**Hand-over after the customer visit: pneumatic slide table**

The customer builds small assembly machines that feed parts, locate pallets and carry grippers. They want a pneumatic slide table: an air-driven table with its own guide, ready to bolt down flat on the machine bed.

**Performance**
- Stroke 30 mm. Each end position can be trimmed by at least 4 mm with hand tools, with no metal-to-metal knock.
- Thrust outward (pressure times area) 200 N at 0.5 MPa. Supply up to 0.7 MPa, proof pressure 1.05 MPa.
- Payload 4 kg at up to 220 mm/s, or 0.45 kg at up to 500 mm/s.
- Static moments on the table: 15 N m in pitch or yaw, 30 N m in roll. No free play at the tooling.

**Room and mass**
- At most 42 mm high, 80 mm wide and 175 mm long with the table right out, adjusters included.
- Under 0.9 kg.

**What it must fit**
- Bed: two screws 48 mm apart, M6 from below or M5 from above with the unit assembled. Two 5 mm dowels, also 48 mm apart, lie on the same line, each 11 mm ahead of a screw.
- Tooling on top: four M5 screws, 48 mm along by 24 mm across, and two 5 mm dowels on the centre line, 48 mm apart.
- Tooling in front: two M6 screws, 34 mm apart.
- Air: M5 fittings with 4 mm studs, all on one long side. The machine has the valve and flow controls.
- Their round 4 mm magnetic switches, on the other long side.

**Surroundings:** indoors, two shifts a day, with fine dust and some oil mist.

**Business:** 2,000 a year of this size. It is a middle-priced product: they compare prices, but a table that rocks or sticks loses the order. Processes and suppliers are open.

---

**Finding 200 N under a 42 mm ceiling**

I measure X forward from the body's rear face, Y from the centre line with the ports at -Y, and Z up from the base.

200 N at 0.5 MPa needs 400 mm² of piston. A cylinder in line behind the table is out: an 87 mm cylinder body and an 87.5 mm table make 174.5 mm before anything moves, and the limit is 175 mm. So the cylinder goes under the table. A single bore would have to be 22.6 mm. Two 16 mm bores side by side give 402 mm² and save 6.6 mm of height. My stack is a 21 mm body, a 3 mm gap and a 13 mm table, 37 mm in all; with the single bore it would be 43.6 mm. Two bores it is, 24.5 mm apart.

They push 201 N at 0.5 MPa and 281 N at 0.7 MPa. The 8 mm rods leave 302 mm² for the return, so 151 N and 211 N. Seals and scrapers take perhaps 20 N of that.

The body is 6061-T6. In steel its roughly 55 cm³ would add 0.28 kg and break the mass limit.

**A table that does not rock**

Guide rods in plain bushes would be cheap, but they need running clearance, and the brief allows no play. I choose recirculating balls, slightly oversize. The table is a steel channel that wraps over a guide block, so its legs carry the outer raceways and no separate carriage adds height.

The rows of 3 mm balls stand 29.5 mm apart, with 14 balls a row. The block's raceways fall away over 4 mm at each end, which leaves at least 11 fully loaded. Each ball touches two gothic arches at four points, at 45 degrees. I size for 18 and 36 N m, a fifth above the brief. In roll, 36 N m / 29.5 mm / 11 balls / cos 45° = 157 N a contact. Pitch and yaw at 18 N m come to about 190 N. Preload adds up to 46 N, and a contact bears 830 N. Block and table are 16MnCr5, case hardened, because the raceways need a hard skin and the screw holes a tough core.

The balls are not caged, so the table must never uncover the block. At 30 mm stroke, 57.5 mm of table always overlaps the same stretch. The 42 mm block with two 5 mm covers and two 1.3 mm scrapers takes 54.6 mm of it.

With the guide this stiff, rods bolted hard to the end plate would fight it. Each rod instead carries a spool-shaped bushing in an open slot of the plate, with 0.3 mm of play on each side and 0.1 mm lengthwise. The rods carry thrust only.

**Stops that have to stand off centre**

The moving parts weigh about 0.42 kg. Then 4.42 kg at 220 mm/s carries 0.107 J, and 0.87 kg at 500 mm/s carries 0.109 J. I set 0.11 J as the limit.

A 10 mm stop bolt on the centre line would meet only the 6.2 mm roof of the channel. The rear bolt therefore meets a table leg, 20.5 mm off centre. The front bolt meets a dog on the table's side, 35 mm off centre. Both are M10 x 1 with a TPU tip that stands 0.8 mm proud, and a thin nut locks each. A tip gives an estimated 2,500 N/mm, so the hardest knock is 281 + √(281² + 2 × 2,500 × 110) = 1,074 N going out, with 0.43 mm of squeeze. Coming home it is 982 N.

Off centre, this twists the block on its seat: 1,074 N × 35 mm = 38 N m. Two M4 screws of class 12.9 at 5 N m clamp with about 6.2 kN each. They stand 27 mm apart, so at a friction of 0.15 they hold 25 N m. Two 4 mm pins, 16 mm apart, take the other 13 N m at about 800 N each, or 40 MPa on the aluminium. The seat must be degreased.

The front bracket sits in a slot 1 mm deep, so that a flank helps its two M5 screws. The dog, in C45 steel, has a 0.5 mm slot in the table. The rear bracket pulls on three M5 screws.

**Air**

Both ports are on the near side, at X 12 and 62. One drilling from each port crosses the near bore and ends in the far one, so nothing needs plugging. A moulded 1.4 mm orifice under each port limits the speed, and the machine's flow controls do the fine setting.

Turned aluminium caps and rod covers close the bores, each with an O-ring and a circlip. The ring of 1.5 mm cord sits in a 1.2 mm space, a squeeze of 20 per cent. A ring magnet on the far piston trips switches in two round grooves on the far side. The unit has no cables, and its only hoses are the two air lines.

**Making 2,000 a year**

The body's section is constant, so an extrusion die gives the pilot bores and long grooves. The rest is sawing, boring, milling and hard anodising. Table and block are milled from flat bar, hardened and form ground. Grinding takes out the bow of the quench, so the raceways must run open from end to end. Ball covers, return guides, bumpers, orifices and tips are moulded: 4,000 covers and 8,000 guides a year carry their tools. The round metal parts are turned from bar; end plate, dog and brackets are milled. The scrapers are stamped stainless plates with NBR lips cured on. Balls, pins, seals, circlips, nuts, screws and the magnet are bought.

**Putting it together**

Orifices and pins go in first, then pistons and rod covers from the front and caps from the rear. The block goes on with its rear cover filled. The table slides over the empty block from behind and is held at its height. The balls are fed in from the front, and the front cover shuts them in. The end plate drops over the bushings from above. Dog, brackets and stops come last.

For new piston and rod seals, the end plate lifts off again and the rods come out forward. The balls stay where they are.

**Check against the brief**

- Stroke 30 mm: met, with both bolts backed off. Trim: met, 5 mm at each end. No metal-to-metal knock: to be tested; the tips should give 0.43 of their 0.8 mm. With both bolts 3 mm in, the table travels 24 mm.
- Thrust: met, 201 N before friction.
- Proof pressure: met on paper. The thinnest bore wall under pressure, 1.25 mm beside the M6 threads, sees 1.05 × 8 / 1.25 = 7 MPa. The front port's cross drilling passes an M6 thread with only 0.75 mm of wall, at 1.05 × 1.25 / 0.75 = 2 MPa. Each circlip holds at most 1.05 × 201 = 211 N, or about 10 MPa on its groove. The body yields at 240 MPa or more. Each unit gets a leak test.
- Payload and speed: to be tested. The energy fits 0.11 J, but the tip's stiffness is an estimate. So are the speeds before throttling, about 550 mm/s home and 740 mm/s out.
- Moments: met, under 240 N on a contact that bears 830 N.
- No free play: to be tested, by gauging each table and picking its ball grade. No sticking: to be tested too, by measuring the push over the whole stroke.
- Size: met. It is 37 mm high, at most 70.1 mm wide over the corners of the front lock nut, and 157.3 mm long with the table out and the rear bolt backed off.
- Mass: met, under 0.8 kg.
- Bed, tooling and fittings: met, with screws and dowels 48 mm apart, the top's screws 24 mm across, the front's 34 mm, and 4.6 mm of port for the 4 mm studs. Screws from above pass through the table only when it is fully home, so the rear bolt must be backed off first.
- Switches: the 4.2 mm grooves fit; tripping is to be tested with the customer's own.
- Dust, oil mist and two shifts: to be tested. The scrapers rub only in the raceways and leave 0.2 mm at the channel's sides and roof, and the 3 mm gap under the table's legs stays open.
- Price: not costed; parts and tools need quotes before release.

The off-centre stops are my main trade-off. The hardest front knock puts an estimated 530 N on the worst ball contact and 240 MPa on the corner of the bracket's slot, against a bearing yield of 345 MPa. That is for one knock: slot fatigue and raceway life must still be worked out, from a cycle count that the customer has to give. Tall tooling makes it worse: 10 mm more height adds about 7 N m of pitch, so it should arrive slower. Whether the full speed holds stays open until the customer names the payload's height. There is no brake, so a load on an upright unit would drop when the air is dumped. The stops close with full piston force, and the machine must guard them. If the table is pulled off the block, the balls fall out.

design.py (build123d, millimetres) builds the pieces and their assembly, and ends with product, the parts list, where each made piece names the folder of its shop programs. Its other words: bodies: what moves as one, the first standing still; joins: how the copies of a body hold; joints: a tree, each at 0 in the pose drawn; after: joints that move first; holds_by: the pair that keeps a setting, or hand, or load; flexible: thin and springy; stops: copies that meet at the end of a range; order: each copy with the way it comes from, and how far; show: about six seconds of the product at work; stands: false if it is held, hung or bolted down; mounted: what a wall, door or bench holds; comes_out: pulls right out; carries: the load of its use; yearly: how many are made in a year; spec: the ratings, loads, sizes and flows of such a product; drives: what moves each axis; tools: tool points with their payload. Part 1 of 2:

FILE: design.py
"""Air slide table two 16 mm bores, 30 mm stroke, ball guide, rubber stroke adjusters at both ends.

X runs forward from the body's rear face, Y = 0 is the table's centre line with the ports toward -Y, Z = 0 is the base.
"""
import math
from collections import namedtuple

from build123d import *


Tap = namedtuple("Tap", "d pitch deep drilled")  # a tapped hole: the tap goes to deep, the core hole to drilled

EDGE = 0.3  # broken edges and hole mouths
LEAD_IN = 0.5
PLAY = 0.05  # comes off every machined shaft that runs or slips in its hole
MOULD_PLAY = 0.1  # on each side of a moulded piece in its seat
END_PLAY = 0.2  # lengthwise, for the magnet and for what a retaining ring holds
DRILL_POINT = 140
M5_CLEAR, M5_SINK, SINK_EDGE = 5.5, 9, 0.2
M4_CLEAR, M4_SINK = 4.5, 7.4

# Travel
STROKE = 30
ADJUST = 5  # each stop bolt can shorten the stroke by this much
SET_IN = 3  # both stop bolts stand this far in; the table lies against the rear one

# Body
BODY_L, BODY_H, BODY_CHAMFER = 87, 21, 2
PORT_SIDE = -29
SWITCH_SIDE = 27
RELIEFS = ((19, 4, 1), (15, 1.5, 0.5))  # y, width and depth of the grooves in the top: under the table's legs, and beside the guide block's seat
FOOT_GAP, FOOT_RELIEF, BELLY_R = 16, 2, 10.2  # the underside stands on three feet
SWITCH_D, SWITCH_MOUTH, SWITCH_DEEP, SWITCH_PITCH = 4.2, 3, 2.5, 7  # grooves for round 4 mm magnetic switches
BORE = 16
BORE_PITCH = 24.5  # the near bore lies in the middle of the four rear holes
SEAT_D, REAR_SEAT, FRONT_SEAT, SEAT_ANGLE = 17, 4, 6, 30  # seats for the flanges of caps and covers; their cones lead the seals into the bore
RING_GROOVE_D, RING_GROOVE_W, RING_MARGIN = 17.8, 1.1, 1.2  # DIN 472 for a 17 mm bore
PORT_X = (12, 62)
PORT = Tap(5, 0.8, 5.2, 6.5)  # M5 x 0.8 air ports for the 4 mm studs of ISO 16030
PASSAGE_D = 2.5  # cross drilling from each port to the far bore
HOLE_PITCH = 48
MOUNT_X, MOUNT_CLEAR = 19, 5.1  # M6 from below, or M5 right through from above
MOUNT = Tap(6, 1, 13.5, BODY_H)  # screws may enter 12
LOCATE_D, LOCATE_SLOT_L, LOCATE_AHEAD = 5, 6, 11  # hole and slot for ISO 2338 pins of 5 mm
LOCATE_DEEP, LOCATE_R = 5, 0.5
BRACKET_SCREW_Z = (5.5, 16)
REAR_SCREW_Y = (-BORE_PITCH, 0)
REAR_TAP = Tap(5, 0.8, 8.2, 9.4)  # screws may enter 7
SIDE_TAP = Tap(5, 0.8, 6.2, 7.4)  # blind and flat bottomed: 0.9 of wall stays to the near bore, which holds no air there
SIDE_SEAT = 1  # depth of the slot whose flanks, with the screws' friction, take the front bracket's knock

# Table
TABLE_L, TABLE_W, TABLE_H, TABLE_CHAMFER, LEG_CHAMFER = 87.5, 50, 13, 2.5, 1
HEIGHT = 37
HOME_GAP = 2  # between body and end plate with the table home
LAND_IN, LAND_OUT, LAND_H = 7, 17.5, 0.3
ACCESS_D = 10.5
WORK_Y = 12
WORK_TAP = Tap(5, 0.8, 7, 7)  # right through; screws may enter 6.5
CHANNEL_W, CHANNEL_H, CHANNEL_R = 30, 6.5, 1
PLATE_SCREW_Y, PLATE_SCREW_Z = 19.5, 31
PLATE_TAP = Tap(5, 0.8, 7, 8.5)
DOG_SEAT = 0.5  # depth of the slot whose flanks take the dog's knock
DOG_TAP = Tap(5, 0.8, 6.7, 7.9)  # ends 1.9 from the raceway, three times its case

# End plate
PLATE_T, PLATE_BOTTOM, PLATE_TOP = 10, 5, 36.5
PLATE_SINK = 5.5
SLOT_W, RECESS_W, RECESS_DEEP = 8.6, 12, 3.5  # slots of the floating bushings
TOOL_Y, TOOL_Z = 17, 21
TOOL_TAP = Tap(6, 1, PLATE_T, PLATE_T)

# Ball guide
BALL_D, BALL_Y, BALL_Z = 3, 14.75, 26.5  # picked in grades of 0.001 to be 0.001 to 0.004 oversize: a preload of 46 N a contact at most
RACE_R = 0.52 * BALL_D  # of each flank
RACE_RELIEF, RACE_ROOT = 0.6, 1.8  # grease groove at the root of each arch: its width, and its floor from the balls' centres
ENTRY, ENTRY_L = 0.4, 1  # ramps at the raceways' ends gather the balls, which leave a turn up to 0.25 off line
CROWN, CROWN_L = 0.01, 4  # toward its ramps the block's raceway falls away, so that a ball takes up its load by degrees
TURN_R, RETURN_D = 2.5, 3.3
ROW_BALLS, BALL_PITCH, TURN_BALL_ANGLE = 14, 3.08, 38
BLOCK_X, BLOCK_L, BLOCK_W, BLOCK_H = 38.5, 42, 29, 9
BLOCK_SCREW_X, BLOCK_SINK = (49, 76), 4.4
BLOCK_TAP = Tap(4, 0.7, 10.6, 12)
BLOCK_ACCESS_D = 9  # room for the head of the front mounting screw
PIN_X, PIN_D, PIN_L, PIN_PILOT = (42, 58), 4, 10, 3.8  # m6 pins in H7 holes, shut in between body and block; the block's holes are ground after hardening
COVER_T, COVER_UP, COVER_DOWN, COVER_R, DRAFT = 5, 3.3, 5.2, 0.6, 0.6
COVER_SCREW_Y, COVER_SCREW_DOWN, COVER_HOLE = 5.5, 2.7, 2.2
COVER_TAP = Tap(2, 0.4, 5.3, 6.2)
SPIGOT_D, SPIGOT_L = 4, 0.8
SCOOP_D, SCOOP_FROM = 2.7, 2  # the scoop reaches into the table's raceway and lifts the balls out of it
CORING_W, CORING_STEM, CORING_WALL, CORING_DEEP = 13.4, 5, 1.3, 3.5
CORE_PIN_D, CORE_PIN_Y, CORE_PIN_DOWN = 1.6, 8.8, 3.4
GUIDE_R, GUIDE_UP, GUIDE_DOWN = 1.6, 1.9, 3.5
SCRAPER_W, SCRAPER_UP, SCRAPER_T = 27, 2.5, 0.5
LIP_T, LIP_LAP, LIP_DOWN, LIP_GAP, LIP_PRESS = 1.3, 1.2, 4, 0.2, 0.2

# Cylinders and their coupling to the end plate
ROD_D, ROD_FLATS, ROD_FLATS_L = 8, 6, 4
STUD_L, STUD_THREAD = 9.5, 7.5
ROD_TAP = Tap(4, 0.7, 7.5, 9)
PISTON_X, PISTON_D, PISTON_L = 14, 15.9, 8.8
PISTON_TAP = Tap(5, 0.8, 7.8, 9.2)
SEAL_GROOVE_AT, SEAL_GROOVE_W, SEAL_GROOVE_D = 2.5, 2.3, 11
PISTON_SEAL_D, PISTON_SEAL_W, PISTON_SEAL_CROWN = 16.6, 2, 1.6
MAGNET_D, MAGNET_BORE, MAGNET_L = 15, 10, 4
HOLDER_D, HOLDER_BORE, HOLDER_L = 15.5, 5.1, 3
BUMPER_D, BUMPER_T, BUMPER_NECK = 12, 2, 7.2  # the rod bumper sits in a neck of the rod, against the magnet holder
ORING_BORE, ORING_CORD, ORING_GROOVE_D, ORING_GROOVE_W = 13.5, 1.5, 13.6, 2
FLANGE_D, PILOT_D = 16.8, 15.9  # of caps and covers, with room for the hard anodising
CAP_L, CAP_GROOVE_AT, CAP_RECESS_D, CAP_RECESS_DEEP = 7.5, 3.8, 9, 3.5
ROD_COVER_L, NOSE_D, NOSE_L, ROD_COVER_GROOVE_AT = 20, 13, 2.5, 7
ROD_SEAL_D, ROD_SEAL_L, ROD_SEAL_FLARE, ROD_SEAL_LIP, SEAL_POCKET = 12, 3, 0.2, 0.6, 3.4
SUPPORT_BORE = 8.2
RING_T, RING_BACK, RING_TAPER, RING_GAP, RING_EYE, RING_EYE_R, RING_EYE_ANGLE = 1, 1.6, 0.5, 3, 1.7, 6.9, 27
BUSHING_D, BUSHING_NECK, BUSHING_L, BUSHING_BORE, BUSHING_SINK = 11, 8, 11.7, 4.3, 8.96
END_BUMPER_Z, END_BUMPER_D, END_BUMPER_HOLE, END_BUMPER_SINK = 15.5, 8, 5, 5
BARB_D, BARB_L = 5.8, 1.5  # the end bumper's barb springs out in the counterbore
PU_GRIP = 0.2  # polyurethane plugs are this much larger than their holes, and each has a barb or bead
ORIFICE_D, ORIFICE_SEAT, ORIFICE_PILOT, ORIFICE_L = 1.4, 3, 2.8, 1.8  # the throat is in the head, which nothing squeezes
ORIFICE_BARB_D, ORIFICE_BARB_L, ORIFICE_HOLLOW = 3.4, 0.9, 1.8
ORIFICE_HEAD_D, ORIFICE_HEAD_T = 4, 1.9  # reaches to 4.6 under the port's face, so that a fitting's stud keeps the shank in its seat

# Stroke adjusters
DOG_X, DOG_L, DOG_T, DOG_BOTTOM, DOG_TOP, DOG_CHAMFER = 19, 23, 15.5, 23.5, 36.5, 1.3
DOG_SCREW_PITCH, DOG_SCREW_Z, ADJUSTER_SINK = 10, 31.5, 5
FRONT_X, FRONT_L, FRONT_T, FRONT_BOTTOM, FRONT_CHAMFER = 73, 11, 14, 0.5, 3.5
BRACKET_TOP = 36
REAR_T, TOWER_T, TOWER_W, TOWER_CHAMFER, REAR_BOTTOM = 7, 12, 16, 3, 1
REAR_END_Y, TOWER_ROOT_R = 4.5, 4.5
STOP_Z, FRONT_STOP_Y, REAR_STOP_Y = 28.5, -35, -20.5
STOP_D, STOP_PITCH, STOP_L, STOP_NOSE, STOP_TAIL = 10, 1, 29, 1.1, 0.7  # M10 x 1
SOCKET_AF, SOCKET_DEEP, SOCKET_PILOT = 5.1, 4, 5.5  # socket to ISO 4762 for a 5 mm hexagon key
TIP_D, TIP_PROUD = 7, 0.8  # polyurethane of 95 Shore A (E = 50 MPa): the hardest knock allowed squeezes it by 0.43
TIP_SEAT, TIP_BEAD_D, TIP_BEAD_L = 3, 7.6, 1.5  # the tip's bead springs into a groove at the seat's floor
NUT_AF, NUT_T = 14, 4

# Worked out from the sizes above
BORE_Y, BORE_Z = BORE_PITCH / 2, sum(BRACKET_SCREW_Z) / 2
BORES_Y = (-BORE_Y, BORE_Y)
CONE_L = (SEAT_D - BORE) / 2 / math.tan(math.radians(SEAT_ANGLE))
PILOT_CONE_L = (SEAT_D - PILOT_D) / 2 / math.tan(math.radians(SEAT_ANGLE))
FLANGE_CONE_L = (FLANGE_D - PILOT_D) / 2 / math.tan(math.radians(SEAT_ANGLE))
TABLE_Z = HEIGHT - TABLE_H
PLATE_X = BODY_L + HOME_GAP
TABLE_X = PLATE_X - TABLE_L
MOUNTS_X = (MOUNT_X, MOUNT_X + HOLE_PITCH)
ACCESS_X = [x - TABLE_X for x in MOUNTS_X]
WORK_X = [x + LOCATE_AHEAD for x in ACCESS_X]
DOG_MID = DOG_X + DOG_L / 2 - TABLE_X
DOG_SEAT_L = DOG_L - 2 * DOG_CHAMFER + 2 * PLAY
SIDE_SEAT_Y = PORT_SIDE + SIDE_SEAT
ARCH_OFFSET = (RACE_R - BALL_D / 2) * math.cos(math.radians(45))  # of a flank's centre from the ball's, across and upright
RETURN_Y = BALL_Y - 2 * TURN_R
TURN_Y = BALL_Y - TURN_R
HUB_D, HUB_TOP = MAGNET_BORE - 2 * MOULD_PLAY, PISTON_L + MAGNET_L + END_PLAY
HOLDER_X = PISTON_X + HUB_TOP
SHOULDER_X = HOLDER_X + HOLDER_L
ROD_X = SHOULDER_X - STUD_L
ROD_L = BODY_L - ROD_X
ROD_COVER_X = SHOULDER_X + BUMPER_T + STROKE
CAP_X = RING_MARGIN + RING_T
CAP_PILOT_FROM = REAR_SEAT + PILOT_CONE_L - END_PLAY - CAP_X
ROD_COVER_PILOT_TO = BODY_L - FRONT_SEAT - PILOT_CONE_L + END_PLAY - ROD_COVER_X
SUPPORT_L = BODY_L - CAP_X - ROD_COVER_X - ROD_COVER_L
NECK_FROM, NECK_TO = HOME_GAP - PLAY, HOME_GAP + PLATE_T - RECESS_DEEP + PLAY
REAR_SCREWS = [(REAR_SCREW_Y[0], BRACKET_SCREW_Z[0]), *[(y, BRACKET_SCREW_Z[1]) for y in REAR_SCREW_Y]]
STOP_TAP = Tap(STOP_D, STOP_PITCH, TOWER_T, TOWER_T)
UP, DOWN, FORWARD, BACK, NEAR, FAR = (0, 0, 1), (0, 0, -1), (1, 0, 0), (-1, 0, 0), (0, -1, 0), (0, 1, 0)


def outline(corners, plane=Plane.XZ):
    """A sketch through the corners; on XZ they are (radius, z) of a turned piece."""
    with BuildSketch(plane) as sketch:
        Polygon(*corners, align=None)
    return sketch.sketch


def holes(mouths, facing, *steps, edge=EDGE, point=False):
    """Cuts a stepped hole, (diameter, depth) from the mouth inward, at each mouth in a face that looks along facing."""
    first = steps[0][0] / 2
    corners, top = [(0, 0), *[(first + edge, 0)] * bool(edge)], edge
    for d, deep in steps:
        corners += [(d / 2, -top), (d / 2, -deep)]
        top = deep
    corners.append((0, -top - point * steps[-1][0] / 2 / math.tan(math.radians(DRILL_POINT / 2))))
    with BuildPart() as cutter:
        revolve(outline(corners), Axis.Z)
    with Locations(*[Plane(mouth, z_dir=facing) for mouth in mouths]):
        add(cutter.part, mode=Mode.SUBTRACT)


def tapped(mouths, facing, tap, point=True, edge=EDGE):
    """Cuts a tapped hole with its core hole at each mouth."""
    core = [(tap.d - tap.pitch, tap.drilled)] * (tap.drilled > tap.deep)
    holes(mouths, facing, (tap.d, tap.deep), *core, edge=edge, point=point and bool(core))


def groove(at, wide, root_d, outer_d):
    """The half section of a square ring groove."""
    return outline([(root_d / 2, at), (outer_d / 2, at), (outer_d / 2, at + wide), (root_d / 2, at + wide)])


def ring(bore, d, length, edge):
    """The half section of a plain ring with its four edges broken."""
    a, b = bore / 2, d / 2
    return outline([(a + edge, 0), (b - edge, 0), (b, edge), (b, length - edge), (b - edge, length), (a + edge, length), (a, length - edge), (a, edge)])


def flank_centres(row, side, z):
    """The centres of an arch's two flanks, as (y, z). row: -1 near, 1 far; side: 1 in the table, -1 in the block."""
    return [(row * (BALL_Y - side * ARCH_OFFSET), z + k * ARCH_OFFSET) for k in (-1, 1)]


def table_flank():
    """A flank's radius along the table, as (radius, x); its front end passes over the scraper first."""
    return [(RACE_R, 0), (RACE_R, TABLE_L - ENTRY_L), (RACE_R + ENTRY, TABLE_L)]


def block_flank():
    """A flank's radius along the block, as (radius, x), with ramp and crowning at both ends."""
    end = [(RACE_R + ENTRY, 0), (RACE_R + CROWN, ENTRY_L), (RACE_R, CROWN_L)]
    return end + [(r, BLOCK_L - x) for r, x in reversed(end)]


def raceways(side, z, flank):
    """Cuts the gothic arches of both rows of balls, with their grease grooves."""
    length = flank[-1][1]
    for row in (-1, 1):
        with BuildPart() as arch:
            for (y, level), mode in zip(flank_centres(row, side, z), (Mode.ADD, Mode.INTERSECT)):
                section = outline([(0, 0), *flank, (0, length)], Plane((0, y, level), x_dir=(0, -row * side, 0), z_dir=(0, 0, row * side)))
                revolve(section, Axis((0, y, level), FORWARD), mode=mode)
        add(arch.part, mode=Mode.SUBTRACT)
        with Locations((length / 2, row * BALL_Y, z)):
            Box(length, 2 * RACE_ROOT, RACE_RELIEF, mode=Mode.SUBTRACT)


def body_outline():
    return [(PORT_SIDE, 0), (SWITCH_SIDE, 0), (SWITCH_SIDE, BODY_H - BODY_CHAMFER), (SWITCH_SIDE - BODY_CHAMFER, BODY_H),
            (PORT_SIDE + BODY_CHAMFER, BODY_H), (PORT_SIDE, BODY_H - BODY_CHAMFER)]


def body_section():
    """The body's extruded section with its long grooves, as (y, z)."""
    with BuildSketch() as section:
        Polygon(*body_outline(), align=None)
        with Locations(*[(y, 0) for y in BORES_Y]):
            Trapezoid(FOOT_GAP, FOOT_RELIEF, 45, align=(Align.CENTER, Align.MIN), mode=Mode.SUBTRACT)
        with Locations(*[(y, BORE_Z) for y in BORES_Y]):
            Circle(BELLY_R)
        for y, wide, deep in RELIEFS:
            with Locations((-y, BODY_H), (y, BODY_H)):
                Trapezoid(wide, deep, 45, rotation=180, align=(Align.CENTER, Align.MIN), mode=Mode.SUBTRACT)
        with Locations(*[(SWITCH_SIDE - SWITCH_DEEP, BORE_Z + s * SWITCH_PITCH / 2) for s in (-1, 1)]):
            Circle(SWITCH_D / 2, mode=Mode.SUBTRACT)
            Rectangle(SWITCH_D, SWITCH_MOUTH, align=(Align.MIN, Align.CENTER), mode=Mode.SUBTRACT)
    return section.sketch


def bore_outline():
    """The half section of one cylinder bore with its seats and ring grooves, as (radius, x)."""
    def end(seat):
        mouth, ring_r = SEAT_D / 2, RING_GROOVE_D / 2
        return [(0, 0), (mouth + EDGE, 0), (mouth, EDGE), (mouth, RING_MARGIN), (ring_r, RING_MARGIN), (ring_r, RING_MARGIN + RING_GROOVE_W),
                (mouth, RING_MARGIN + RING_GROOVE_W), (mouth, seat), (BORE / 2, seat + CONE_L)]
    return end(REAR_SEAT) + [(r, BODY_L - x) for r, x in reversed(end(FRONT_SEAT))]


def make_body():
    with BuildPart() as body:
        extrude(Plane.YZ * body_section(), BODY_L, dir=FORWARD)
        for y in BORES_Y:
            revolve(outline(bore_outline(), Plane((0, y, BORE_Z), x_dir=UP, z_dir=FAR)), Axis((0, y, BORE_Z), FORWARD), mode=Mode.SUBTRACT)
        # Ports, orifice seats and cross drillings
        holes([(x, PORT_SIDE, BORE_Z) for x in PORT_X], NEAR, (PORT.d, PORT.deep), (PORT.d - PORT.pitch, PORT.drilled),
              (ORIFICE_SEAT, -BORE_Y - PORT_SIDE), (PASSAGE_D, BORE_Y - PORT_SIDE))
        # Mounting and locating holes
        holes([(x, 0, 0) for x in MOUNTS_X], DOWN, (MOUNT.d, MOUNT.deep))
        holes([(x, 0, BODY_H) for x in MOUNTS_X], UP, (MOUNT_CLEAR, BODY_H))
        holes([(MOUNTS_X[1] + LOCATE_AHEAD, 0, 0)], DOWN, (LOCATE_D, LOCATE_DEEP))
        with BuildSketch(), Locations((MOUNTS_X[0] + LOCATE_AHEAD, 0)):
            SlotOverall(LOCATE_SLOT_L, LOCATE_D)
        extrude(amount=LOCATE_DEEP, mode=Mode.SUBTRACT)
        # Guide block fixings
        tapped([(x, 0, BODY_H) for x in BLOCK_SCREW_X], UP, BLOCK_TAP)
        holes([(x, 0, BODY_H) for x in PIN_X], UP, (PIN_D, PIN_L / 2), (PIN_PILOT, PIN_L / 2 + 1), point=True)
        # Bracket fixings
        tapped([(0, y, z) for y in REAR_SCREW_Y for z in BRACKET_SCREW_Z], BACK, REAR_TAP)
        with Locations((FRONT_X + FRONT_L / 2, PORT_SIDE, BODY_H / 2)):
            Box(FRONT_L + 2 * PLAY, 2 * SIDE_SEAT, BODY_H, mode=Mode.SUBTRACT)
        tapped([(FRONT_X + FRONT_L / 2, SIDE_SEAT_Y, z) for z in BRACKET_SCREW_Z], NEAR, SIDE_TAP, point=False)
    return body.part


def make_table():
    """Origin: rear face, centre line, underside of the legs."""
    half, deck, race_z = TABLE_W / 2, TABLE_H - LAND_H, BALL_Z - TABLE_Z
    side = [(half - LEG_CHAMFER, 0), (half, LEG_CHAMFER), (half, deck - TABLE_CHAMFER), (half - TABLE_CHAMFER, deck),
            (LAND_OUT, deck), (LAND_OUT, TABLE_H), (LAND_IN, TABLE_H), (LAND_IN, deck)]
    with BuildPart() as table:
        with BuildSketch(Plane.YZ):
            Polygon(*side, *[(-y, z) for y, z in reversed(side)], align=None)
            RectangleRounded(CHANNEL_W, 2 * CHANNEL_H, CHANNEL_R, mode=Mode.SUBTRACT)
        extrude(amount=TABLE_L)
        raceways(1, race_z, table_flank())
        # Access, work and locating holes
        holes([(x, 0, deck) for x in ACCESS_X], UP, (ACCESS_D, deck), edge=SINK_EDGE)
        tapped([(x, s * WORK_Y, TABLE_H) for x in WORK_X for s in (-1, 1)], UP, WORK_TAP)
        holes([(WORK_X[1], 0, deck)], UP, (LOCATE_D, LOCATE_DEEP), edge=SINK_EDGE)
        with BuildSketch(Plane.XY.offset(deck)), Locations((WORK_X[0], 0)):
            SlotOverall(LOCATE_SLOT_L, LOCATE_D)
        extrude(amount=-LOCATE_DEEP, mode=Mode.SUBTRACT)
        chamfer(table.edges(Select.LAST).group_by(Axis.Z)[-1], SINK_EDGE)
        fillet(table.faces().filter_by(Axis.Z).filter_by_position(Axis.Z, deck - LOCATE_DEEP - PLAY, deck - LOCATE_DEEP + PLAY).edges(), LOCATE_R)
        # End plate fixings and dog seats
        tapped([(TABLE_L, s * PLATE_SCREW_Y, PLATE_SCREW_Z - TABLE_Z) for s in (-1, 1)], FORWARD, PLATE_TAP)
        for s, facing in ((-1, NEAR), (1, FAR)):
            with BuildSketch(), Locations((DOG_MID, s * half)):
                Trapezoid(DOG_SEAT_L + 2 * DOG_SEAT, DOG_SEAT, 45, rotation=90 + 90 * s, align=(Align.CENTER, Align.MIN))
            extrude(amount=TABLE_H, mode=Mode.SUBTRACT)
            tapped([(DOG_MID + k * DOG_SCREW_PITCH / 2, s * (half - DOG_SEAT), DOG_SCREW_Z - TABLE_Z) for k in (-1, 1)], facing, DOG_TAP)
    return table.part


def end_plate_outline():
    half = TABLE_W / 2
    return [(-half, PLATE_BOTTOM), (half, PLATE_BOTTOM), (half, PLATE_TOP - TABLE_CHAMFER), (half - TABLE_CHAMFER, PLATE_TOP),
            (TABLE_CHAMFER - half, PLATE_TOP), (-half, PLATE_TOP - TABLE_CHAMFER)]


def make_end_plate():
    """Origin: rear face, centre line, at the level of the base."""
    with BuildPart() as plate:
        extrude(outline(end_plate_outline(), Plane.YZ), PLATE_T, dir=FORWARD)
        chamfer(plate.faces().sort_by(Axis.X)[-1].edges(), EDGE)
        for wide, deep in ((SLOT_W, PLATE_T), (RECESS_W, RECESS_DEEP)):
            with BuildSketch(Plane.YZ.offset(PLATE_T)), Locations(*[(y, 0) for y in BORES_Y]):
                SlotCenterToCenter(2 * BORE_Z, wide, rotation=90)
            extrude(amount=-deep, mode=Mode.SUBTRACT)
        holes([(PLATE_T, s * PLATE_SCREW_Y, PLATE_SCREW_Z) for s in (-1, 1)], FORWARD, (M5_SINK, PLATE_SINK), (M5_CLEAR, PLATE_T), edge=SINK_EDGE)
        tapped([(PLATE_T, s * TOOL_Y, TOOL_Z) for s in (-1, 1)], FORWARD, TOOL_TAP)
        holes([(PLATE_T, 0, END_BUMPER_Z)], FORWARD, (END_BUMPER_D, END_BUMPER_SINK))
        holes([(0, 0, END_BUMPER_Z)], BACK, (END_BUMPER_HOLE, PLATE_T))
    return plate.part


def make_guide_block():
    """Origin: rear face, centre line, underside."""
    race_z = BALL_Z - BODY_H
    with BuildPart() as block:
        Box(BLOCK_L, BLOCK_W, BLOCK_H, align=(Align.MIN, Align.CENTER, Align.MIN))
        raceways(-1, race_z, block_flank())
        for x, facing in ((0, BACK), (BLOCK_L, FORWARD)):
            holes([(x, s * RETURN_Y, race_z) for s in (-1, 1)], facing, (RETURN_D, BLOCK_L / 2))
            holes([(x, s * COVER_SCREW_Y, race_z - COVER_SCREW_DOWN) for s in (-1, 1)], facing, (SPIGOT_D, SPIGOT_L + SINK_EDGE),
                  (COVER_TAP.d, COVER_TAP.deep), (COVER_TAP.d - COVER_TAP.pitch, COVER_TAP.drilled), edge=SINK_EDGE, point=True)
        holes([(x - BLOCK_X, 0, BLOCK_H) for x in BLOCK_SCREW_X], UP, (M4_SINK, BLOCK_SINK), (M4_CLEAR, BLOCK_H), edge=0)
        holes([(MOUNTS_X[1] - BLOCK_X, 0, BLOCK_H)], UP, (BLOCK_ACCESS_D, BLOCK_H), edge=0)
        holes([(x - BLOCK_X, 0, 0) for x in PIN_X], DOWN, (PIN_D, PIN_L / 2 + END_PLAY), (PIN_PILOT, PIN_L / 2 + 1), point=True)
    return block.part


def cover_blank():
    """The ball cover's drafted outside, before its hollows."""
    with BuildPart() as blank:
        with BuildSketch(), Locations((0, (COVER_UP - COVER_DOWN) / 2)):
            RectangleRounded(BLOCK_W, COVER_UP + COVER_DOWN, COVER_R)
        extrude(amount=COVER_T, taper=DRAFT)
        with Locations((-BALL_Y, 0, 0), (BALL_Y, 0, 0)):
            Cone(SCOOP_D / 2, SCOOP_D / 2 - COVER_T * math.tan(math.radians(DRAFT)), COVER_T, align=(Align.CENTER, Align.CENTER, Align.MIN))
    return blank.part


def make_ball_cover():
    """Origin: on the block's end face, level with the balls; z points away from the block and y up."""
    screws = [(s * COVER_SCREW_Y, -COVER_SCREW_DOWN) for s in (-1, 1)]
    with BuildPart() as cover:
        add(cover_blank())
        with Locations(*[(s * (BLOCK_W + SCOOP_D) / 2, 0, 0) for s in (-1, 1)]):
            Box(SCOOP_D, RETURN_D, 2 * SCOOP_FROM, mode=Mode.SUBTRACT)
        for s in (-1, 1):
            # The outer wall of the turn, and the seat of the return guide
            with BuildSketch(), Locations((s * TURN_Y, 0)):
                Rectangle(TURN_R, RETURN_D, align=(Align.MIN, Align.CENTER))
                with Locations((TURN_R, 0)):
                    Circle(RETURN_D / 2)
            revolve(axis=Axis((s * TURN_Y, 0, 0), FAR), mode=Mode.SUBTRACT)
            with Locations(Plane((s * TURN_Y, (GUIDE_UP - GUIDE_DOWN) / 2, 0), z_dir=FAR)):
                Cylinder(GUIDE_R + MOULD_PLAY, GUIDE_UP + GUIDE_DOWN + 2 * MOULD_PLAY, mode=Mode.SUBTRACT)
        with BuildSketch() as coring:
            with Locations((0, COVER_UP - CORING_WALL)):
                Rectangle(CORING_W, COVER_UP - CORING_WALL + LEAD_IN, align=(Align.CENTER, Align.MAX))
                Rectangle(CORING_STEM, COVER_UP + COVER_DOWN - 2 * CORING_WALL, align=(Align.CENTER, Align.MAX))
            fillet(coring.vertices(), COVER_R)
        extrude(amount=CORING_DEEP, taper=2 * DRAFT, mode=Mode.SUBTRACT)
        holes([(s * CORE_PIN_Y, -CORE_PIN_DOWN, 0) for s in (-1, 1)], DOWN, (CORE_PIN_D, CORING_DEEP), edge=0)
        with Locations(*screws):
            Cylinder(SPIGOT_D / 2 - MOULD_PLAY, SPIGOT_L, align=(Align.CENTER, Align.CENTER, Align.MAX))
            Hole(COVER_HOLE / 2)
    return cover.part


def make_return_guide():
    """Half a spool: the inner wall of a turn. Placed like the ball cover, with its origin at the turn's centre."""
    with BuildPart() as guide:
        with BuildSketch():
            with Locations((0, -GUIDE_DOWN)):
                Rectangle(GUIDE_R, GUIDE_UP + GUIDE_DOWN, align=Align.MIN)
            with Locations((TURN_R, 0)):
                Circle(RETURN_D / 2, mode=Mode.SUBTRACT)
        revolve(axis=Axis((0, 0, 0), NEAR), revolution_arc=180)
    return guide.part


def make_scraper_plate():
    """Placed like the ball cover, on its outer face."""
    with BuildPart() as plate:
        with BuildSketch():
            with Locations((0, (SCRAPER_UP - COVER_DOWN) / 2)):
                RectangleRounded(SCRAPER_W, SCRAPER_UP + COVER_DOWN, COVER_R)
            with Locations(*[(s * COVER_SCREW_Y, -COVER_SCREW_DOWN) for s in (-1, 1)]):
                Circle(COVER_HOLE / 2, mode=Mode.SUBTRACT)
        extrude(amount=SCRAPER_T)
    return plate.part


def make_scraper_lip():
    """A rubber rim moulded on the scraper plate; its two lobes wipe the table's raceways."""
    top = TABLE_Z + CHANNEL_H - BALL_Z - LIP_GAP
    with BuildPart() as lip:
        with BuildSketch():
            with Locations((0, (top - LIP_DOWN) / 2)):
                RectangleRounded(CHANNEL_W - 2 * LIP_GAP, top + LIP_DOWN, CHANNEL_R)
            with Locations((-BALL_Y, 0), (BALL_Y, 0)):
                Circle(BALL_D / 2 + LIP_PRESS)
            with Locations((0, SCRAPER_UP - LIP_LAP)):
                RectangleRounded(SCRAPER_W - 2 * LIP_LAP, 2 * COVER_DOWN, COVER_R, align=(Align.CENTER, Align.MAX), mode=Mode.SUBTRACT)
        extrude(amount=LIP_T)
        add(make_scraper_plate(), mode=Mode.SUBTRACT)
    return lip.part


# Round pieces stand along z, rear end at z = 0.
def make_rod():
    r, stud, neck = (ROD_D - PLAY) / 2, PISTON_TAP.d / 2, BUMPER_NECK / 2
    with BuildPart() as rod:
        revolve(outline([(0, 0), (stud - LEAD_IN, 0), (stud, LEAD_IN), (stud, STUD_L), (neck, STUD_L), (neck, STUD_L + BUMPER_T),
                         (r, STUD_L + BUMPER_T), (r, ROD_L - LEAD_IN), (r - LEAD_IN, ROD_L), (0, ROD_L)]), Axis.Z)
        tapped([(0, 0, ROD_L)], UP, ROD_TAP, edge=SINK_EDGE)
        with Locations(*[(0, s * (ROD_FLATS + ROD_D) / 2, ROD_L) for s in (-1, 1)]):
            Box(ROD_D, ROD_D, 2 * ROD_FLATS_L, mode=Mode.SUBTRACT)
    return rod.part


def make_piston():
    r, hub, top = PISTON_D / 2, HUB_D / 2, HUB_TOP
    with BuildPart() as piston:
        revolve(outline([(0, 0), (r - LEAD_IN, 0), (r, LEAD_IN), (r, PISTON_L - EDGE), (r - EDGE, PISTON_L), (hub, PISTON_L), (hub, top - EDGE), (hub - EDGE, top), (0, top)]), Axis.Z)
        revolve(groove(SEAL_GROOVE_AT, SEAL_GROOVE_W, SEAL_GROOVE_D, BORE), Axis.Z, mode=Mode.SUBTRACT)
        tapped([(0, 0, top)], UP, PISTON_TAP)
    return piston.part


def make_magnet_holder():
    with BuildPart() as holder:
        revolve(ring(HOLDER_BORE, HOLDER_D, HOLDER_L, EDGE), Axis.Z)
    return holder.part


def make_rod_cover():
    r, pilot, nose = FLANGE_D / 2, PILOT_D / 2, NOSE_D / 2
    with BuildPart() as cover:
        revolve(outline([(0, 0), (nose - EDGE, 0), (nose, EDGE), (nose, NOSE_L), (pilot - LEAD_IN, NOSE_L), (pilot, NOSE_L + LEAD_IN),
                         (pilot, ROD_COVER_PILOT_TO), (r, ROD_COVER_PILOT_TO + FLANGE_CONE_L), (r, ROD_COVER_L - EDGE), (r - EDGE, ROD_COVER_L), (0, ROD_COVER_L)]), Axis.Z)
        revolve(groove(ROD_COVER_GROOVE_AT, ORING_GROOVE_W, ORING_GROOVE_D, SEAT_D), Axis.Z, mode=Mode.SUBTRACT)
        holes([(0, 0, 0)], DOWN, (ROD_D, ROD_COVER_L))
        holes([(0, 0, ROD_COVER_L)], UP, (ROD_SEAL_D, SEAL_POCKET))
    return cover.part


def make_seal_support():
    with BuildPart() as support:
        revolve(ring(SUPPORT_BORE, FLANGE_D, SUPPORT_L, EDGE), Axis.Z)
    return support.part


def make_head_cap():
    r, pilot = FLANGE_D / 2, PILOT_D / 2
    with BuildPart() as cap:
        revolve(outline([(0, 0), (r - SINK_EDGE, 0), (r, SINK_EDGE), (r, CAP_PILOT_FROM - FLANGE_CONE_L), (pilot, CAP_PILOT_FROM),
                         (pilot, CAP_L - LEAD_IN), (pilot - LEAD_IN, CAP_L), (0, CAP_L)]), Axis.Z)
        revolve(groove(CAP_GROOVE_AT, ORING_GROOVE_W, ORING_GROOVE_D, SEAT_D), Axis.Z, mode=Mode.SUBTRACT)
        holes([(0, 0, 0)], DOWN, (CAP_RECESS_D, CAP_RECESS_DEEP))
    return cap.part


def make_floating_bushing():
    r = BUSHING_D / 2
    with BuildPart() as bushing:
        revolve(outline([(0, 0), (r - EDGE, 0), (r, EDGE), (r, BUSHING_L - EDGE), (r - EDGE, BUSHING_L), (0, BUSHING_L)]), Axis.Z)
        revolve(groove(NECK_FROM, NECK_TO - NECK_FROM, BUSHING_NECK, BUSHING_D), Axis.Z, mode=Mode.SUBTRACT)
        with Locations((0, 0, BUSHING_L)):
            CounterSinkHole(BUSHING_BORE / 2, BUSHING_SINK / 2, counter_sink_angle=90)  # ISO 10642 M4
    return bushing.part


def make_rod_bumper():
    with BuildPart() as bumper:
        Cylinder(BUMPER_D / 2, BUMPER_T, align=(Align.CENTER, Align.CENTER, Align.MIN))
        Hole((BUMPER_NECK + MOULD_PLAY) / 2)
    return bumper.part


def make_end_bumper():
    head, stem = END_BUMPER_D / 2, (END_BUMPER_HOLE + PU_GRIP) / 2
    barb = HOME_GAP + PLATE_T - END_BUMPER_SINK + MOULD_PLAY
    with BuildPart() as bumper:
        revolve(outline([(0, 0), (head - LEAD_IN, 0), (head, LEAD_IN), (head, HOME_GAP), (stem, HOME_GAP), (stem, barb),
                         (BARB_D / 2, barb), (stem - LEAD_IN, barb + BARB_L), (0, barb + BARB_L)]), Axis.Z)
    return bumper.part


def make_orifice():
    """Origin under the head; the shank points to -z."""
    shank, head, barb = (ORIFICE_SEAT + PU_GRIP) / 2, ORIFICE_HEAD_D / 2, ORIFICE_BARB_L - ORIFICE_L
    with BuildPart() as orifice:
        revolve(outline([(0, -ORIFICE_L), (shank - SINK_EDGE, -ORIFICE_L), (ORIFICE_BARB_D / 2, barb), (shank, barb), (shank, 0),
                         (head, 0), (head, ORIFICE_HEAD_T), (0, ORIFICE_HEAD_T)]), Axis.Z)
        holes([(0, 0, -ORIFICE_L)], DOWN, (ORIFICE_HOLLOW, ORIFICE_L), (ORIFICE_D, ORIFICE_L + ORIFICE_HEAD_T), edge=0)
    return orifice.part


def make_dog():
    """Origin: middle of its seat on the table, level with the screws."""
    with BuildPart() as dog:
        with Locations((0, 0, DOG_BOTTOM - DOG_SCREW_Z)):
            Box(DOG_L, DOG_T, DOG_TOP - DOG_BOTTOM, align=(Align.CENTER, Align.MAX, Align.MIN))
        chamfer(dog.edges().filter_by(Axis.Z).group_by(Axis.Y)[-1], DOG_CHAMFER)
        chamfer(dog.faces().sort_by(Axis.Y)[0].edges(), SINK_EDGE)
        holes([(s * DOG_SCREW_PITCH / 2, -DOG_T, 0) for s in (-1, 1)], NEAR, (M5_SINK, ADJUSTER_SINK), (M5_CLEAR, DOG_T), edge=SINK_EDGE)
    return dog.part


def front_bracket_outline():
    return [(0, BRACKET_TOP), (FRONT_CHAMFER - FRONT_T, BRACKET_TOP), (-FRONT_T, BRACKET_TOP - FRONT_CHAMFER), (-FRONT_T, FRONT_BOTTOM), (0, FRONT_BOTTOM)]


def make_front_bracket():
    """Origin: rear face, on its seat in the body's side, at the level of the base."""
    stop = (FRONT_STOP_Y - SIDE_SEAT_Y, STOP_Z)
    with BuildPart() as bracket:
        extrude(outline(front_bracket_outline(), Plane.YZ), FRONT_L, dir=FORWARD)
        # The edges of the seat stay square, so that they bear on the whole depth of the slot
        chamfer([edge for edge in bracket.faces().filter_by(Axis.X).edges() if edge.center().Y < -EDGE], EDGE)
        tapped([(0, *stop)], BACK, STOP_TAP)
        tapped([(FRONT_L, *stop)], FORWARD, STOP_TAP)
        holes([(FRONT_L / 2, -FRONT_T, z) for z in BRACKET_SCREW_Z], NEAR, (M5_SINK, ADJUSTER_SINK), (M5_CLEAR, FRONT_T), edge=SINK_EDGE)
    return bracket.part


def tower_outline(bottom):
    near, far = REAR_STOP_Y - TOWER_W / 2, REAR_STOP_Y + TOWER_W / 2
    return [(far, bottom), (far, BRACKET_TOP - TOWER_CHAMFER), (far - TOWER_CHAMFER, BRACKET_TOP), (near + TOWER_CHAMFER, BRACKET_TOP),
            (near, BRACKET_TOP - TOWER_CHAMFER), (near, bottom)]


def rear_bracket_outline():
    return [(REAR_STOP_Y - TOWER_W / 2, REAR_BOTTOM), (REAR_END_Y, REAR_BOTTOM), (REAR_END_Y, BODY_H), *tower_outline(BODY_H)[:-1]]


def make_rear_bracket():
    """Origin: the body's."""
    with BuildPart() as bracket:
        with BuildSketch(Plane.YZ) as plate:
            Polygon(*rear_bracket_outline(), align=None)
            fillet(plate.vertices().sort_by_distance((*tower_outline(BODY_H)[0], 0))[0], TOWER_ROOT_R)
        extrude(amount=-REAR_T)
        extrude(outline(tower_outline(BODY_H), Plane.YZ), TOWER_T, dir=BACK)
        for end in (0, -1):
            chamfer(bracket.faces().sort_by(Axis.X)[end].edges(), EDGE)
        tapped([(0, REAR_STOP_Y, STOP_Z)], FORWARD, STOP_TAP)
        tapped([(-TOWER_T, REAR_STOP_Y, STOP_Z)], BACK, STOP_TAP)
        holes([(0, y, z) for y, z in REAR_SCREWS], FORWARD, (M5_CLEAR, REAR_T))
    return bracket.part


def make_stop_bolt():
    """Socket at z = 0, tip seat at the top."""
    r = STOP_D / 2
    with BuildPart() as bolt:
        revolve(outline([(0, 0), (r - STOP_TAIL, 0), (r, STOP_TAIL), (r, STOP_L - STOP_NOSE), (r - STOP_NOSE, STOP_L), (0, STOP_L)]), Axis.Z)
        holes([(0, 0, STOP_L)], UP, (TIP_D, TIP_SEAT - TIP_BEAD_L), (TIP_BEAD_D, TIP_SEAT), edge=SINK_EDGE)
        holes([(0, 0, 0)], DOWN, (SOCKET_AF, SOCKET_PILOT), edge=LEAD_IN, point=True)
        with BuildSketch():
            RegularPolygon(SOCKET_AF / 2, 6, major_radius=False)
        extrude(amount=SOCKET_DEEP, mode=Mode.SUBTRACT)
    return bolt.part


def make_stop_tip():
    r, bead, shoulder, top = (TIP_D + PU_GRIP) / 2, TIP_BEAD_D / 2, TIP_BEAD_L - MOULD_PLAY, TIP_SEAT + TIP_PROUD
    with BuildPart() as tip:
        revolve(outline([(0, 0), (bead - LEAD_IN, 0), (bead, LEAD_IN), (bead, shoulder), (r, shoulder), (r, top - LEAD_IN), (r - LEAD_IN, top), (0, top)]), Axis.Z)
    return tip.part


# Bought parts
def make_lock_nut():
    flat, corner = NUT_AF / 2, NUT_AF / math.sqrt(3)
    drop = (corner - flat) * math.tan(math.radians(30))
    with BuildPart() as nut:
        with BuildSketch():
            RegularPolygon(corner, 6)
        extrude(amount=NUT_T)
        revolve(outline([(STOP_D / 2, 0), (flat - PLAY, 0), (corner + PLAY, drop), (corner + PLAY, NUT_T - drop), (flat - PLAY, NUT_T), (STOP_D / 2, NUT_T)]), Axis.Z, mode=Mode.INTERSECT)
    return nut.part


def make_cap_screw(d, length, ribs=0):
    """ISO 4762; a head that stands free has the ribs of its straight knurl."""
    pitch, head, key = {4: (0.7, 7, 3), 5: (0.8, 8.5, 4)}[d]
    tip, crown = 0.12 * d, 0.08 * d
    with BuildPart() as screw:
        revolve(outline([(0, -length), (d / 2 - tip, -length), (d / 2, tip - length), (d / 2, 0), (head / 2, 0), (head / 2, d - crown), (head / 2 - crown, d), (0, d)]), Axis.Z)
        with BuildSketch(Plane.XY.offset(d)):
            RegularPolygon(key / 2, 6, major_radius=False)
        extrude(amount=-0.55 * d, mode=Mode.SUBTRACT)
        if ribs:
            with BuildSketch(), PolarLocations(head / 2, ribs):
                Polygon((-0.012 * d, 0), (0, -0.06 * d), (0.02 * d, 0), (0, 0.06 * d), align=None)
            extrude(amount=0.8 * d, mode=Mode.SUBTRACT)
    return screw.part


def make_bushing_screw(d=4, length=18, key=2.5):
    """ISO 10642."""
    with BuildPart() as screw:
        revolve(outline([(0, -length), (0.4 * d, -length), (d / 2, 0.1 * d - length), (d / 2, (d - BUSHING_SINK) / 2), (BUSHING_SINK / 2, 0), (0, 0)]), Axis.Z)
        with BuildSketch():
            RegularPolygon(key / 2, 6, major_radius=False)
        extrude(amount=-0.45 * d, mode=Mode.SUBTRACT)
    return screw.part


def make_cover_screw(d=2, length=10, head=4, high=1.6):
    """ISO 7045."""
    with BuildPart() as screw:
        revolve(outline([(0, -length), (0.38 * d, -length), (d / 2, 0.12 * d - length), (d / 2, 0), (head / 2, 0), (head / 2, 0.45 * high), (0.3 * head, high), (0, high)]), Axis.Z)
        with BuildSketch(Plane.XY.offset(high)):
            Rectangle(d, d / 4)
            Rectangle(d / 4, d)
        extrude(amount=-d / 2, mode=Mode.SUBTRACT)
    return screw.part


def make_pin():
    with BuildPart() as pin:
        Cylinder(PIN_D / 2, PIN_L, align=(Align.CENTER, Align.CENTER, Align.MIN))
        chamfer(pin.edges().filter_by(GeomType.CIRCLE), PIN_D / 10)
    return pin.part


def make_ball():
    with BuildPart() as ball:
        Sphere(BALL_D / 2)
    return ball.part


def make_o_ring():
    with BuildPart() as o_ring:
        Torus((ORING_BORE + ORING_CORD) / 2, ORING_CORD / 2)
    return o_ring.part


def make_piston_seal():
    """A square foot and a round crown, drawn at its free size; middle plane at z = 0."""
    root, crown = SEAL_GROOVE_D / 2, (PISTON_SEAL_D - PISTON_SEAL_CROWN) / 2
    with BuildPart() as seal:
        with BuildSketch(Plane.XZ):
            with Locations((root, 0)):
                Rectangle(PISTON_SEAL_CROWN / 2, PISTON_SEAL_W, align=(Align.MIN, Align.CENTER))
                Rectangle(crown - root, PISTON_SEAL_CROWN, align=(Align.MIN, Align.CENTER))
            with Locations((crown, 0)):
                Circle(PISTON_SEAL_CROWN / 2)
        revolve(axis=Axis.Z)
    return seal.part


def make_rod_seal():
    """A U-cup at its free size, lips at z = 0 toward the pressure."""
    a, b, waist = ROD_D / 2, ROD_SEAL_D / 2, ROD_SEAL_L / 2
    lip_a, lip_b = a - ROD_SEAL_FLARE, b + ROD_SEAL_FLARE
    with BuildPart() as seal:
        revolve(outline([(lip_a, 0), (lip_a + ROD_SEAL_LIP, 0), ((a + b) / 2, waist), (lip_b - ROD_SEAL_LIP, 0), (lip_b, 0),
                         (b, waist), (b, ROD_SEAL_L), (a, ROD_SEAL_L), (a, waist)]), Axis.Z)
    return seal.part


def make_magnet():
    with BuildPart() as magnet:
        Cylinder(MAGNET_D / 2, MAGNET_L, align=(Align.CENTER, Align.CENTER, Align.MIN))
        Hole(MAGNET_BORE / 2)
    return magnet.part


def make_retaining_ring():
    """DIN 472, as it sits in its groove, with the gap toward -y."""
    r = RING_GROOVE_D / 2
    with BuildPart() as clip:
        with BuildSketch():
            Circle(r)
            with Locations((0, -RING_TAPER)):
                Circle(r - RING_BACK, mode=Mode.SUBTRACT)
            with Locations((0, 0)):
                Rectangle(2 * RING_GAP, 2 * r, align=(Align.CENTER, Align.MAX), mode=Mode.SUBTRACT)
            with PolarLocations(RING_EYE_R, 2, -90 - RING_EYE_ANGLE, 4 * RING_EYE_ANGLE):
                Circle(RING_EYE)
                Circle(RING_EYE / 2, mode=Mode.SUBTRACT)
        extrude(amount=RING_T)
    return clip.part


def along(x, y, z, way=1):
    """A place whose z axis points forward (or back), with its y axis up."""
    return Plane((x, y, z), x_dir=(0, way, 0), z_dir=(way, 0, 0)).location


def outward(x, y, z):
    """A place whose z axis points out of the port side."""
    return Plane((x, y, z), x_dir=FORWARD, z_dir=NEAR).location


def ball_row(y):
    return [(BLOCK_X + BLOCK_L / 2 + (k - (ROW_BALLS - 1) / 2) * BALL_PITCH, y, BALL_Z) for k in range(ROW_BALLS)]


def ball_turns(x, way):
    a = math.radians(TURN_BALL_ANGLE)
    return [(x + way * TURN_R * math.cos(a), s * TURN_Y + k * TURN_R * math.sin(a), BALL_Z) for s in (-1, 1) for k in (-1, 1)]

BLOCK_ENDS = ((BLOCK_X, -1), (BLOCK_X + BLOCK_L, 1))
BALLS = {"rear turns": ball_turns(*BLOCK_ENDS[0]), "front turns": ball_turns(*BLOCK_ENDS[1]),
         "returning": ball_row(-RETURN_Y) + ball_row(RETURN_Y), "near row": ball_row(-BALL_Y), "far row": ball_row(BALL_Y)}
REAR_TIP_X = TABLE_X + SET_IN
FRONT_TIP_X = DOG_X + DOG_L + STROKE - SET_IN
DOG_Y = DOG_SEAT - TABLE_W / 2

if __name__ == "__main__":
    out = Pos(SET_IN, 0, 0)
    ball, ball_cover, return_guide, cover_screw = make_ball(), make_ball_cover(), make_return_guide(), make_cover_screw()
    scraper_plate, scraper_lip, pin, orifice = make_scraper_plate(), make_scraper_lip(), make_pin(), make_orifice()
    rod, piston, piston_seal, holder, rod_bumper = make_rod(), make_piston(), make_piston_seal(), make_magnet_holder(), make_rod_bumper()
    rod_cover, rod_seal, support, head_cap = make_rod_cover(), make_rod_seal(), make_seal_support(), make_head_cap()
    o_ring, retaining_ring, bushing, bushing_screw = make_o_ring(), make_retaining_ring(), make_floating_bushing(), make_bushing_screw()
    stop_bolt, stop_tip, lock_nut = make_stop_bolt(), make_stop_tip(), make_lock_nut()
    block_screw, plate_screw, rear_screw = make_cap_screw(4, 14), make_cap_screw(5, 10), make_cap_screw(5, 12, ribs=36)
    front_screw, dog_screw = make_cap_screw(5, 14), make_cap_screw(5, 16)
    assembly = Compound(children=[
        Location() * make_body(),  # Body-1
        *[outward(x, PORT_SIDE + PORT.drilled, BORE_Z) * orifice for x in PORT_X],  # Orifice
        *[along(CAP_X, y, BORE_Z) * head_cap for y in BORES_Y],  # Head cap
        *[along(ROD_COVER_X, y, BORE_Z) * rod_cover for y in BORES_Y],  # Rod cover
        *[along(x + ORING_GROOVE_W / 2, y, BORE_Z) * o_ring for x in (CAP_X + CAP_GROOVE_AT, ROD_COVER_X + ROD_COVER_GROOVE_AT) for y in BORES_Y],  # O-ring
        *[along(ROD_COVER_X + ROD_COVER_L - ROD_SEAL_L, y, BORE_Z) * rod_seal for y in BORES_Y],  # Rod seal
        *[along(ROD_COVER_X + ROD_COVER_L, y, BORE_Z) * support for y in BORES_Y],  # Seal support
        *[along(x, y, BORE_Z) * retaining_ring for x in (RING_MARGIN, BODY_L - CAP_X) for y in BORES_Y],  # Retaining ring
        *[Pos(x, 0, BODY_H - PIN_L / 2) * pin for x in PIN_X],  # Pin
        Pos(BLOCK_X, 0, BODY_H) * make_guide_block(),  # Guide block-1
        *[Pos(x, 0, BODY_H + BLOCK_H - BLOCK_SINK) * block_screw for x in BLOCK_SCREW_X],  # Block screw
        *[along(x, 0, BALL_Z, way) * ball_cover for x, way in BLOCK_ENDS],  # Ball cover
        *[along(x, s * TURN_Y, BALL_Z, way) * return_guide for x, way in BLOCK_ENDS for s in (-1, 1)],  # Return guide
        *[along(x + way * COVER_T, 0, BALL_Z, way) * scraper_plate for x, way in BLOCK_ENDS],  # Scraper plate
        *[along(x + way * COVER_T, 0, BALL_Z, way) * scraper_lip for x, way in BLOCK_ENDS],  # Scraper lip
        *[along(x + way * (COVER_T + SCRAPER_T), s * COVER_SCREW_Y, BALL_Z - COVER_SCREW_DOWN, way) * cover_screw for x, way in BLOCK_ENDS for s in (-1, 1)],  # Cover screw
        *[Pos(place) * ball for places in BALLS.values() for place in places],  # Ball
        out * Pos(TABLE_X, 0, TABLE_Z) * make_table(),  # Table-1
        out * Pos(PLATE_X, 0, 0) * make_end_plate(),  # End plate-1
        *[out * along(PLATE_X + PLATE_T - PLATE_SINK, s * PLATE_SCREW_Y, PLATE_SCREW_Z) * plate_screw for s in (-1, 1)],  # Plate screw
        out * along(BODY_L, 0, END_BUMPER_Z) * make_end_bumper(),  # End bumper-1
        *[out * along(ROD_X, y, BORE_Z) * Rot(0, 0, 90) * rod for y in BORES_Y],  # Rod
        *[out * along(PISTON_X, y, BORE_Z) * piston for y in BORES_Y],  # Piston
        *[out * along(PISTON_X + SEAL_GROOVE_AT + SEAL_GROOVE_W / 2, y, BORE_Z) * piston_seal for y in BORES_Y],  # Piston seal
        out * along(PISTON_X + PISTON_L, BORE_Y, BORE_Z) * make_magnet(),  # Magnet-1
        *[out * along(HOLDER_X, y, BORE_Z) * holder for y in BORES_Y],  # Magnet holder
        *[out * along(SHOULDER_X, y, BORE_Z) * rod_bumper for y in BORES_Y],  # Rod bumper
        *[out * along(BODY_L, y, BORE_Z) * bushing for y in BORES_Y],  # Floating bushing
        *[out * along(BODY_L + BUSHING_L, y, BORE_Z) * bushing_screw for y in BORES_Y],  # Bushing screw
        out * Pos(DOG_X + DOG_L / 2, DOG_Y, DOG_SCREW_Z) * make_dog(),  # Dog-1
        *[out * outward(DOG_X + (DOG_L + s * DOG_SCREW_PITCH) / 2, DOG_Y - DOG_T + ADJUSTER_SINK, DOG_SCREW_Z) * Rot(0, 0, 30) * dog_screw for s in (-1, 1)],  # Dog screw
        Pos(FRONT_X, SIDE_SEAT_Y, 0) * make_front_bracket(),  # Front bracket-1
        *[outward(FRONT_X + FRONT_L / 2, SIDE_SEAT_Y - FRONT_T + ADJUSTER_SINK, z) * front_screw for z in BRACKET_SCREW_Z],  # Front bracket screw
        Location() * make_rear_bracket(),  # Rear bracket-1
        *[along(-REAR_T, y, z, -1) * rear_screw for y, z in REAR_SCREWS],  # Rear bracket screw
        along(REAR_TIP_X - TIP_PROUD - STOP_L, REAR_STOP_Y, STOP_Z) * stop_bolt,  # Stop bolt-1
        along(FRONT_TIP_X + TIP_PROUD + STOP_L, FRONT_STOP_Y, STOP_Z, -1) * stop_bolt,  # Stop bolt-2
        along(REAR_TIP_X - TIP_PROUD - TIP_SEAT, REAR_STOP_Y, STOP_Z) * stop_tip,  # Stop tip-1
        along(FRONT_TIP_X + TIP_PROUD + TIP_SEAT, FRONT_STOP_Y, STOP_Z, -1) * stop_tip,  # Stop tip-2
        along(-TOWER_T, REAR_STOP_Y, STOP_Z, -1) * lock_nut,  # Lock nut-1
        along(FRONT_X + FRONT_L, FRONT_STOP_Y, STOP_Z) * Rot(0, 0, 30) * lock_nut,  # Lock nut-2
    ])


def copies(*names, count=2):
    return [f"{name}-{k}" for name in names for k in range(1, count + 1)]


def balls(part):
    """The names of the balls in one part of the circuits."""
    parts = [name for name, places in BALLS.items() for _ in places]
    return [f"Ball-{k}" for k, name in enumerate(parts, 1) if name == part]


def put(names, way, travel):
    """One step of the assembly for each name."""
    return [{"put": [name], "from": way, "travel": travel} for name in ([names] if isinstance(names, str) else names)]


def thread(male, d, pitch, start, end):
    return {"male": male, "d": d, "pitch": pitch, "from": start, "to": end}


def cylinder_steps(k):
    """Builds cylinder k: piston and rod cover from the front, head cap from the rear."""
    return [
        {"group": f"piston {k}", "steps": [
            {"put": [f"Piston-{k}"]}, *put(f"Piston seal-{k}", BACK, 10),
            *put(["Magnet-1"] * (k == 2) + [f"Magnet holder-{k}", f"Rod bumper-{k}", f"Rod-{k}"], FORWARD, 15)]},
        *put(f"@piston {k}", FORWARD, 80),
        {"group": f"rod cover {k}", "steps": [{"put": [f"Rod cover-{k}"]}, *put(f"O-ring-{k + 2}", BACK, 12), *put(f"Rod seal-{k}", FORWARD, 10)]},
        *put([f"@rod cover {k}", f"Seal support-{k}", f"Retaining ring-{k + 2}"], FORWARD, 35),
        {"group": f"head cap {k}", "steps": [{"put": [f"Head cap-{k}"]}, *put(f"O-ring-{k}", FORWARD, 10)]},
        *put([f"@head cap {k}", f"Retaining ring-{k}"], BACK, 15),
        *put([f"Floating bushing-{k}", f"Bushing screw-{k}"], FORWARD, 25)]


def cover_steps(k, turns, outside, inside):
    """Fills ball cover k with its greased balls and return guides, and screws it to the block with its scraper."""
    return [
        {"group": f"cover {k}", "steps": [{"put": [f"Ball cover-{k}"]}, *put(balls(turns) + [f"Return guide-{2 * k - 1}", f"Return guide-{2 * k}"], inside, 10)]},
        *put(f"@cover {k}", outside, 15),
        {"group": f"scraper {k}", "steps": [{"put": [f"Scraper plate-{k}"]}, *put(f"Scraper lip-{k}", outside, 5)]},
        *put(f"@scraper {k}", outside, 10),
        *put([f"Cover screw-{2 * k - 1}", f"Cover screw-{2 * k}"], outside, 20)]


def stop_steps(k, way):
    return [{"group": f"stop {k}", "steps": [{"put": [f"Stop bolt-{k}"]}, *put(f"Stop tip-{k}", [-v for v in way], 10)]},
            *put([f"@stop {k}", f"Lock nut-{k}"], way, 25)]


WORKING_BAR, TOP_BAR, PROOF_BAR, PAYLOAD_KG = 5, 7, 10.5, 4
PISTON_AREA, RETURN_AREA = (2 * math.pi * (BORE ** 2 - d ** 2) / 4 for d in (0, ROD_D))
RATED, PEAK, PEAK_BACK = (round(area * bar / 10) for area, bar in ((PISTON_AREA, WORKING_BAR), (PISTON_AREA, TOP_BAR), (RETURN_AREA, TOP_BAR)))
IMPACT, TIP_RATE = 110, 2500
KNOCK, KNOCK_BACK = (round(push + math.sqrt(push ** 2 + 2 * TIP_RATE * IMPACT)) for push in (PEAK, PEAK_BACK))
BACKED_OFF, RUN_IN, RIGHT_OUT = (360 * mm / STOP_PITCH for mm in (SET_IN, ADJUST - SET_IN, TOWER_T + ADJUST + SET_IN))
TABLE_MIDDLE = [SET_IN + TABLE_X + sum(WORK_X) / 2, 0, HEIGHT]
ANODISED, NICKEL, ZINC = "anodised aluminium", "nickel", "zinc steel"

# Supply: air at 0.15 to 0.7 MPa from an outside 5/2 valve; the rear port extends, the front port retracts.
# No cable or board belongs to the unit: the magnet is there for switches that the user slides into the grooves.
product = {
    "name": "Air slide table",
    "yearly": 2000,
    "pieces": {
        "Body": {"folder": "body", "material": "aluminium 6061-T6", "finish": ANODISED},
        "Table": {"folder": "table", "material": "case-hardening steel 16MnCr5", "finish": "#a59d98 nickel"},
        "End plate": {"folder": "end_plate", "material": "aluminium 7075-T6", "finish": ANODISED},
        "Guide block": {"folder": "guide_block", "material": "case-hardening steel 16MnCr5", "finish": "steel"},
        "Ball cover": {"folder": "ball_cover", "material": "acetal (POM)", "finish": "black plastic"},
        "Return guide": {"folder": "return_guide", "material": "acetal (POM)", "finish": "white plastic"},
        "Scraper plate": {"folder": "scraper_plate", "material": "stainless steel 304", "finish": "stainless steel"},
        "Scraper lip": {"folder": "scraper_lip", "material": "rubber NBR", "finish": "black rubber"},
        "Rod": {"folder": "rod", "material": "stainless steel 303", "finish": "stainless steel",
                "threads": [thread(True, PISTON_TAP.d, PISTON_TAP.pitch, [0, 0, 0], [0, 0, STUD_THREAD])]},
        "Piston": {"folder": "piston", "material": "aluminium 6061-T6", "finish": ANODISED,
                   "threads": [thread(False, PISTON_TAP.d, PISTON_TAP.pitch, [0, 0, HUB_TOP], [0, 0, HUB_TOP - PISTON_TAP.deep])]},
        "Magnet holder": {"folder": "magnet_holder", "material": "aluminium 6061-T6", "finish": "aluminium"},
        "Rod cover": {"folder": "rod_cover", "material": "aluminium 6061-T6", "finish": ANODISED},
        "Seal support": {"folder": "seal_support", "material": "brass C360", "finish": NICKEL},
        "Head cap": {"folder": "head_cap", "material": "aluminium 6061-T6", "finish": ANODISED},
        "Floating bushing": {"folder": "floating_bushing", "material": "stainless steel 303", "finish": "stainless steel"},
        "Rod bumper": {"folder": "rod_bumper", "material": "TPU", "finish": "#d8c890 plastic"},
        "End bumper": {"folder": "end_bumper", "material": "TPU", "finish": "#d8c890 plastic"},
        "Orifice": {"folder": "orifice", "material": "TPU", "finish": "black plastic"},
        "Dog": {"folder": "dog", "material": "steel C45", "finish": "#8e878a nickel"},
        "Front bracket": {"folder": "front_bracket", "material": "aluminium 6061-T6", "finish": ANODISED,
                          "threads": [thread(False, STOP_D, STOP_PITCH, *[[x, FRONT_STOP_Y - SIDE_SEAT_Y, STOP_Z] for x in (0, FRONT_L)])]},
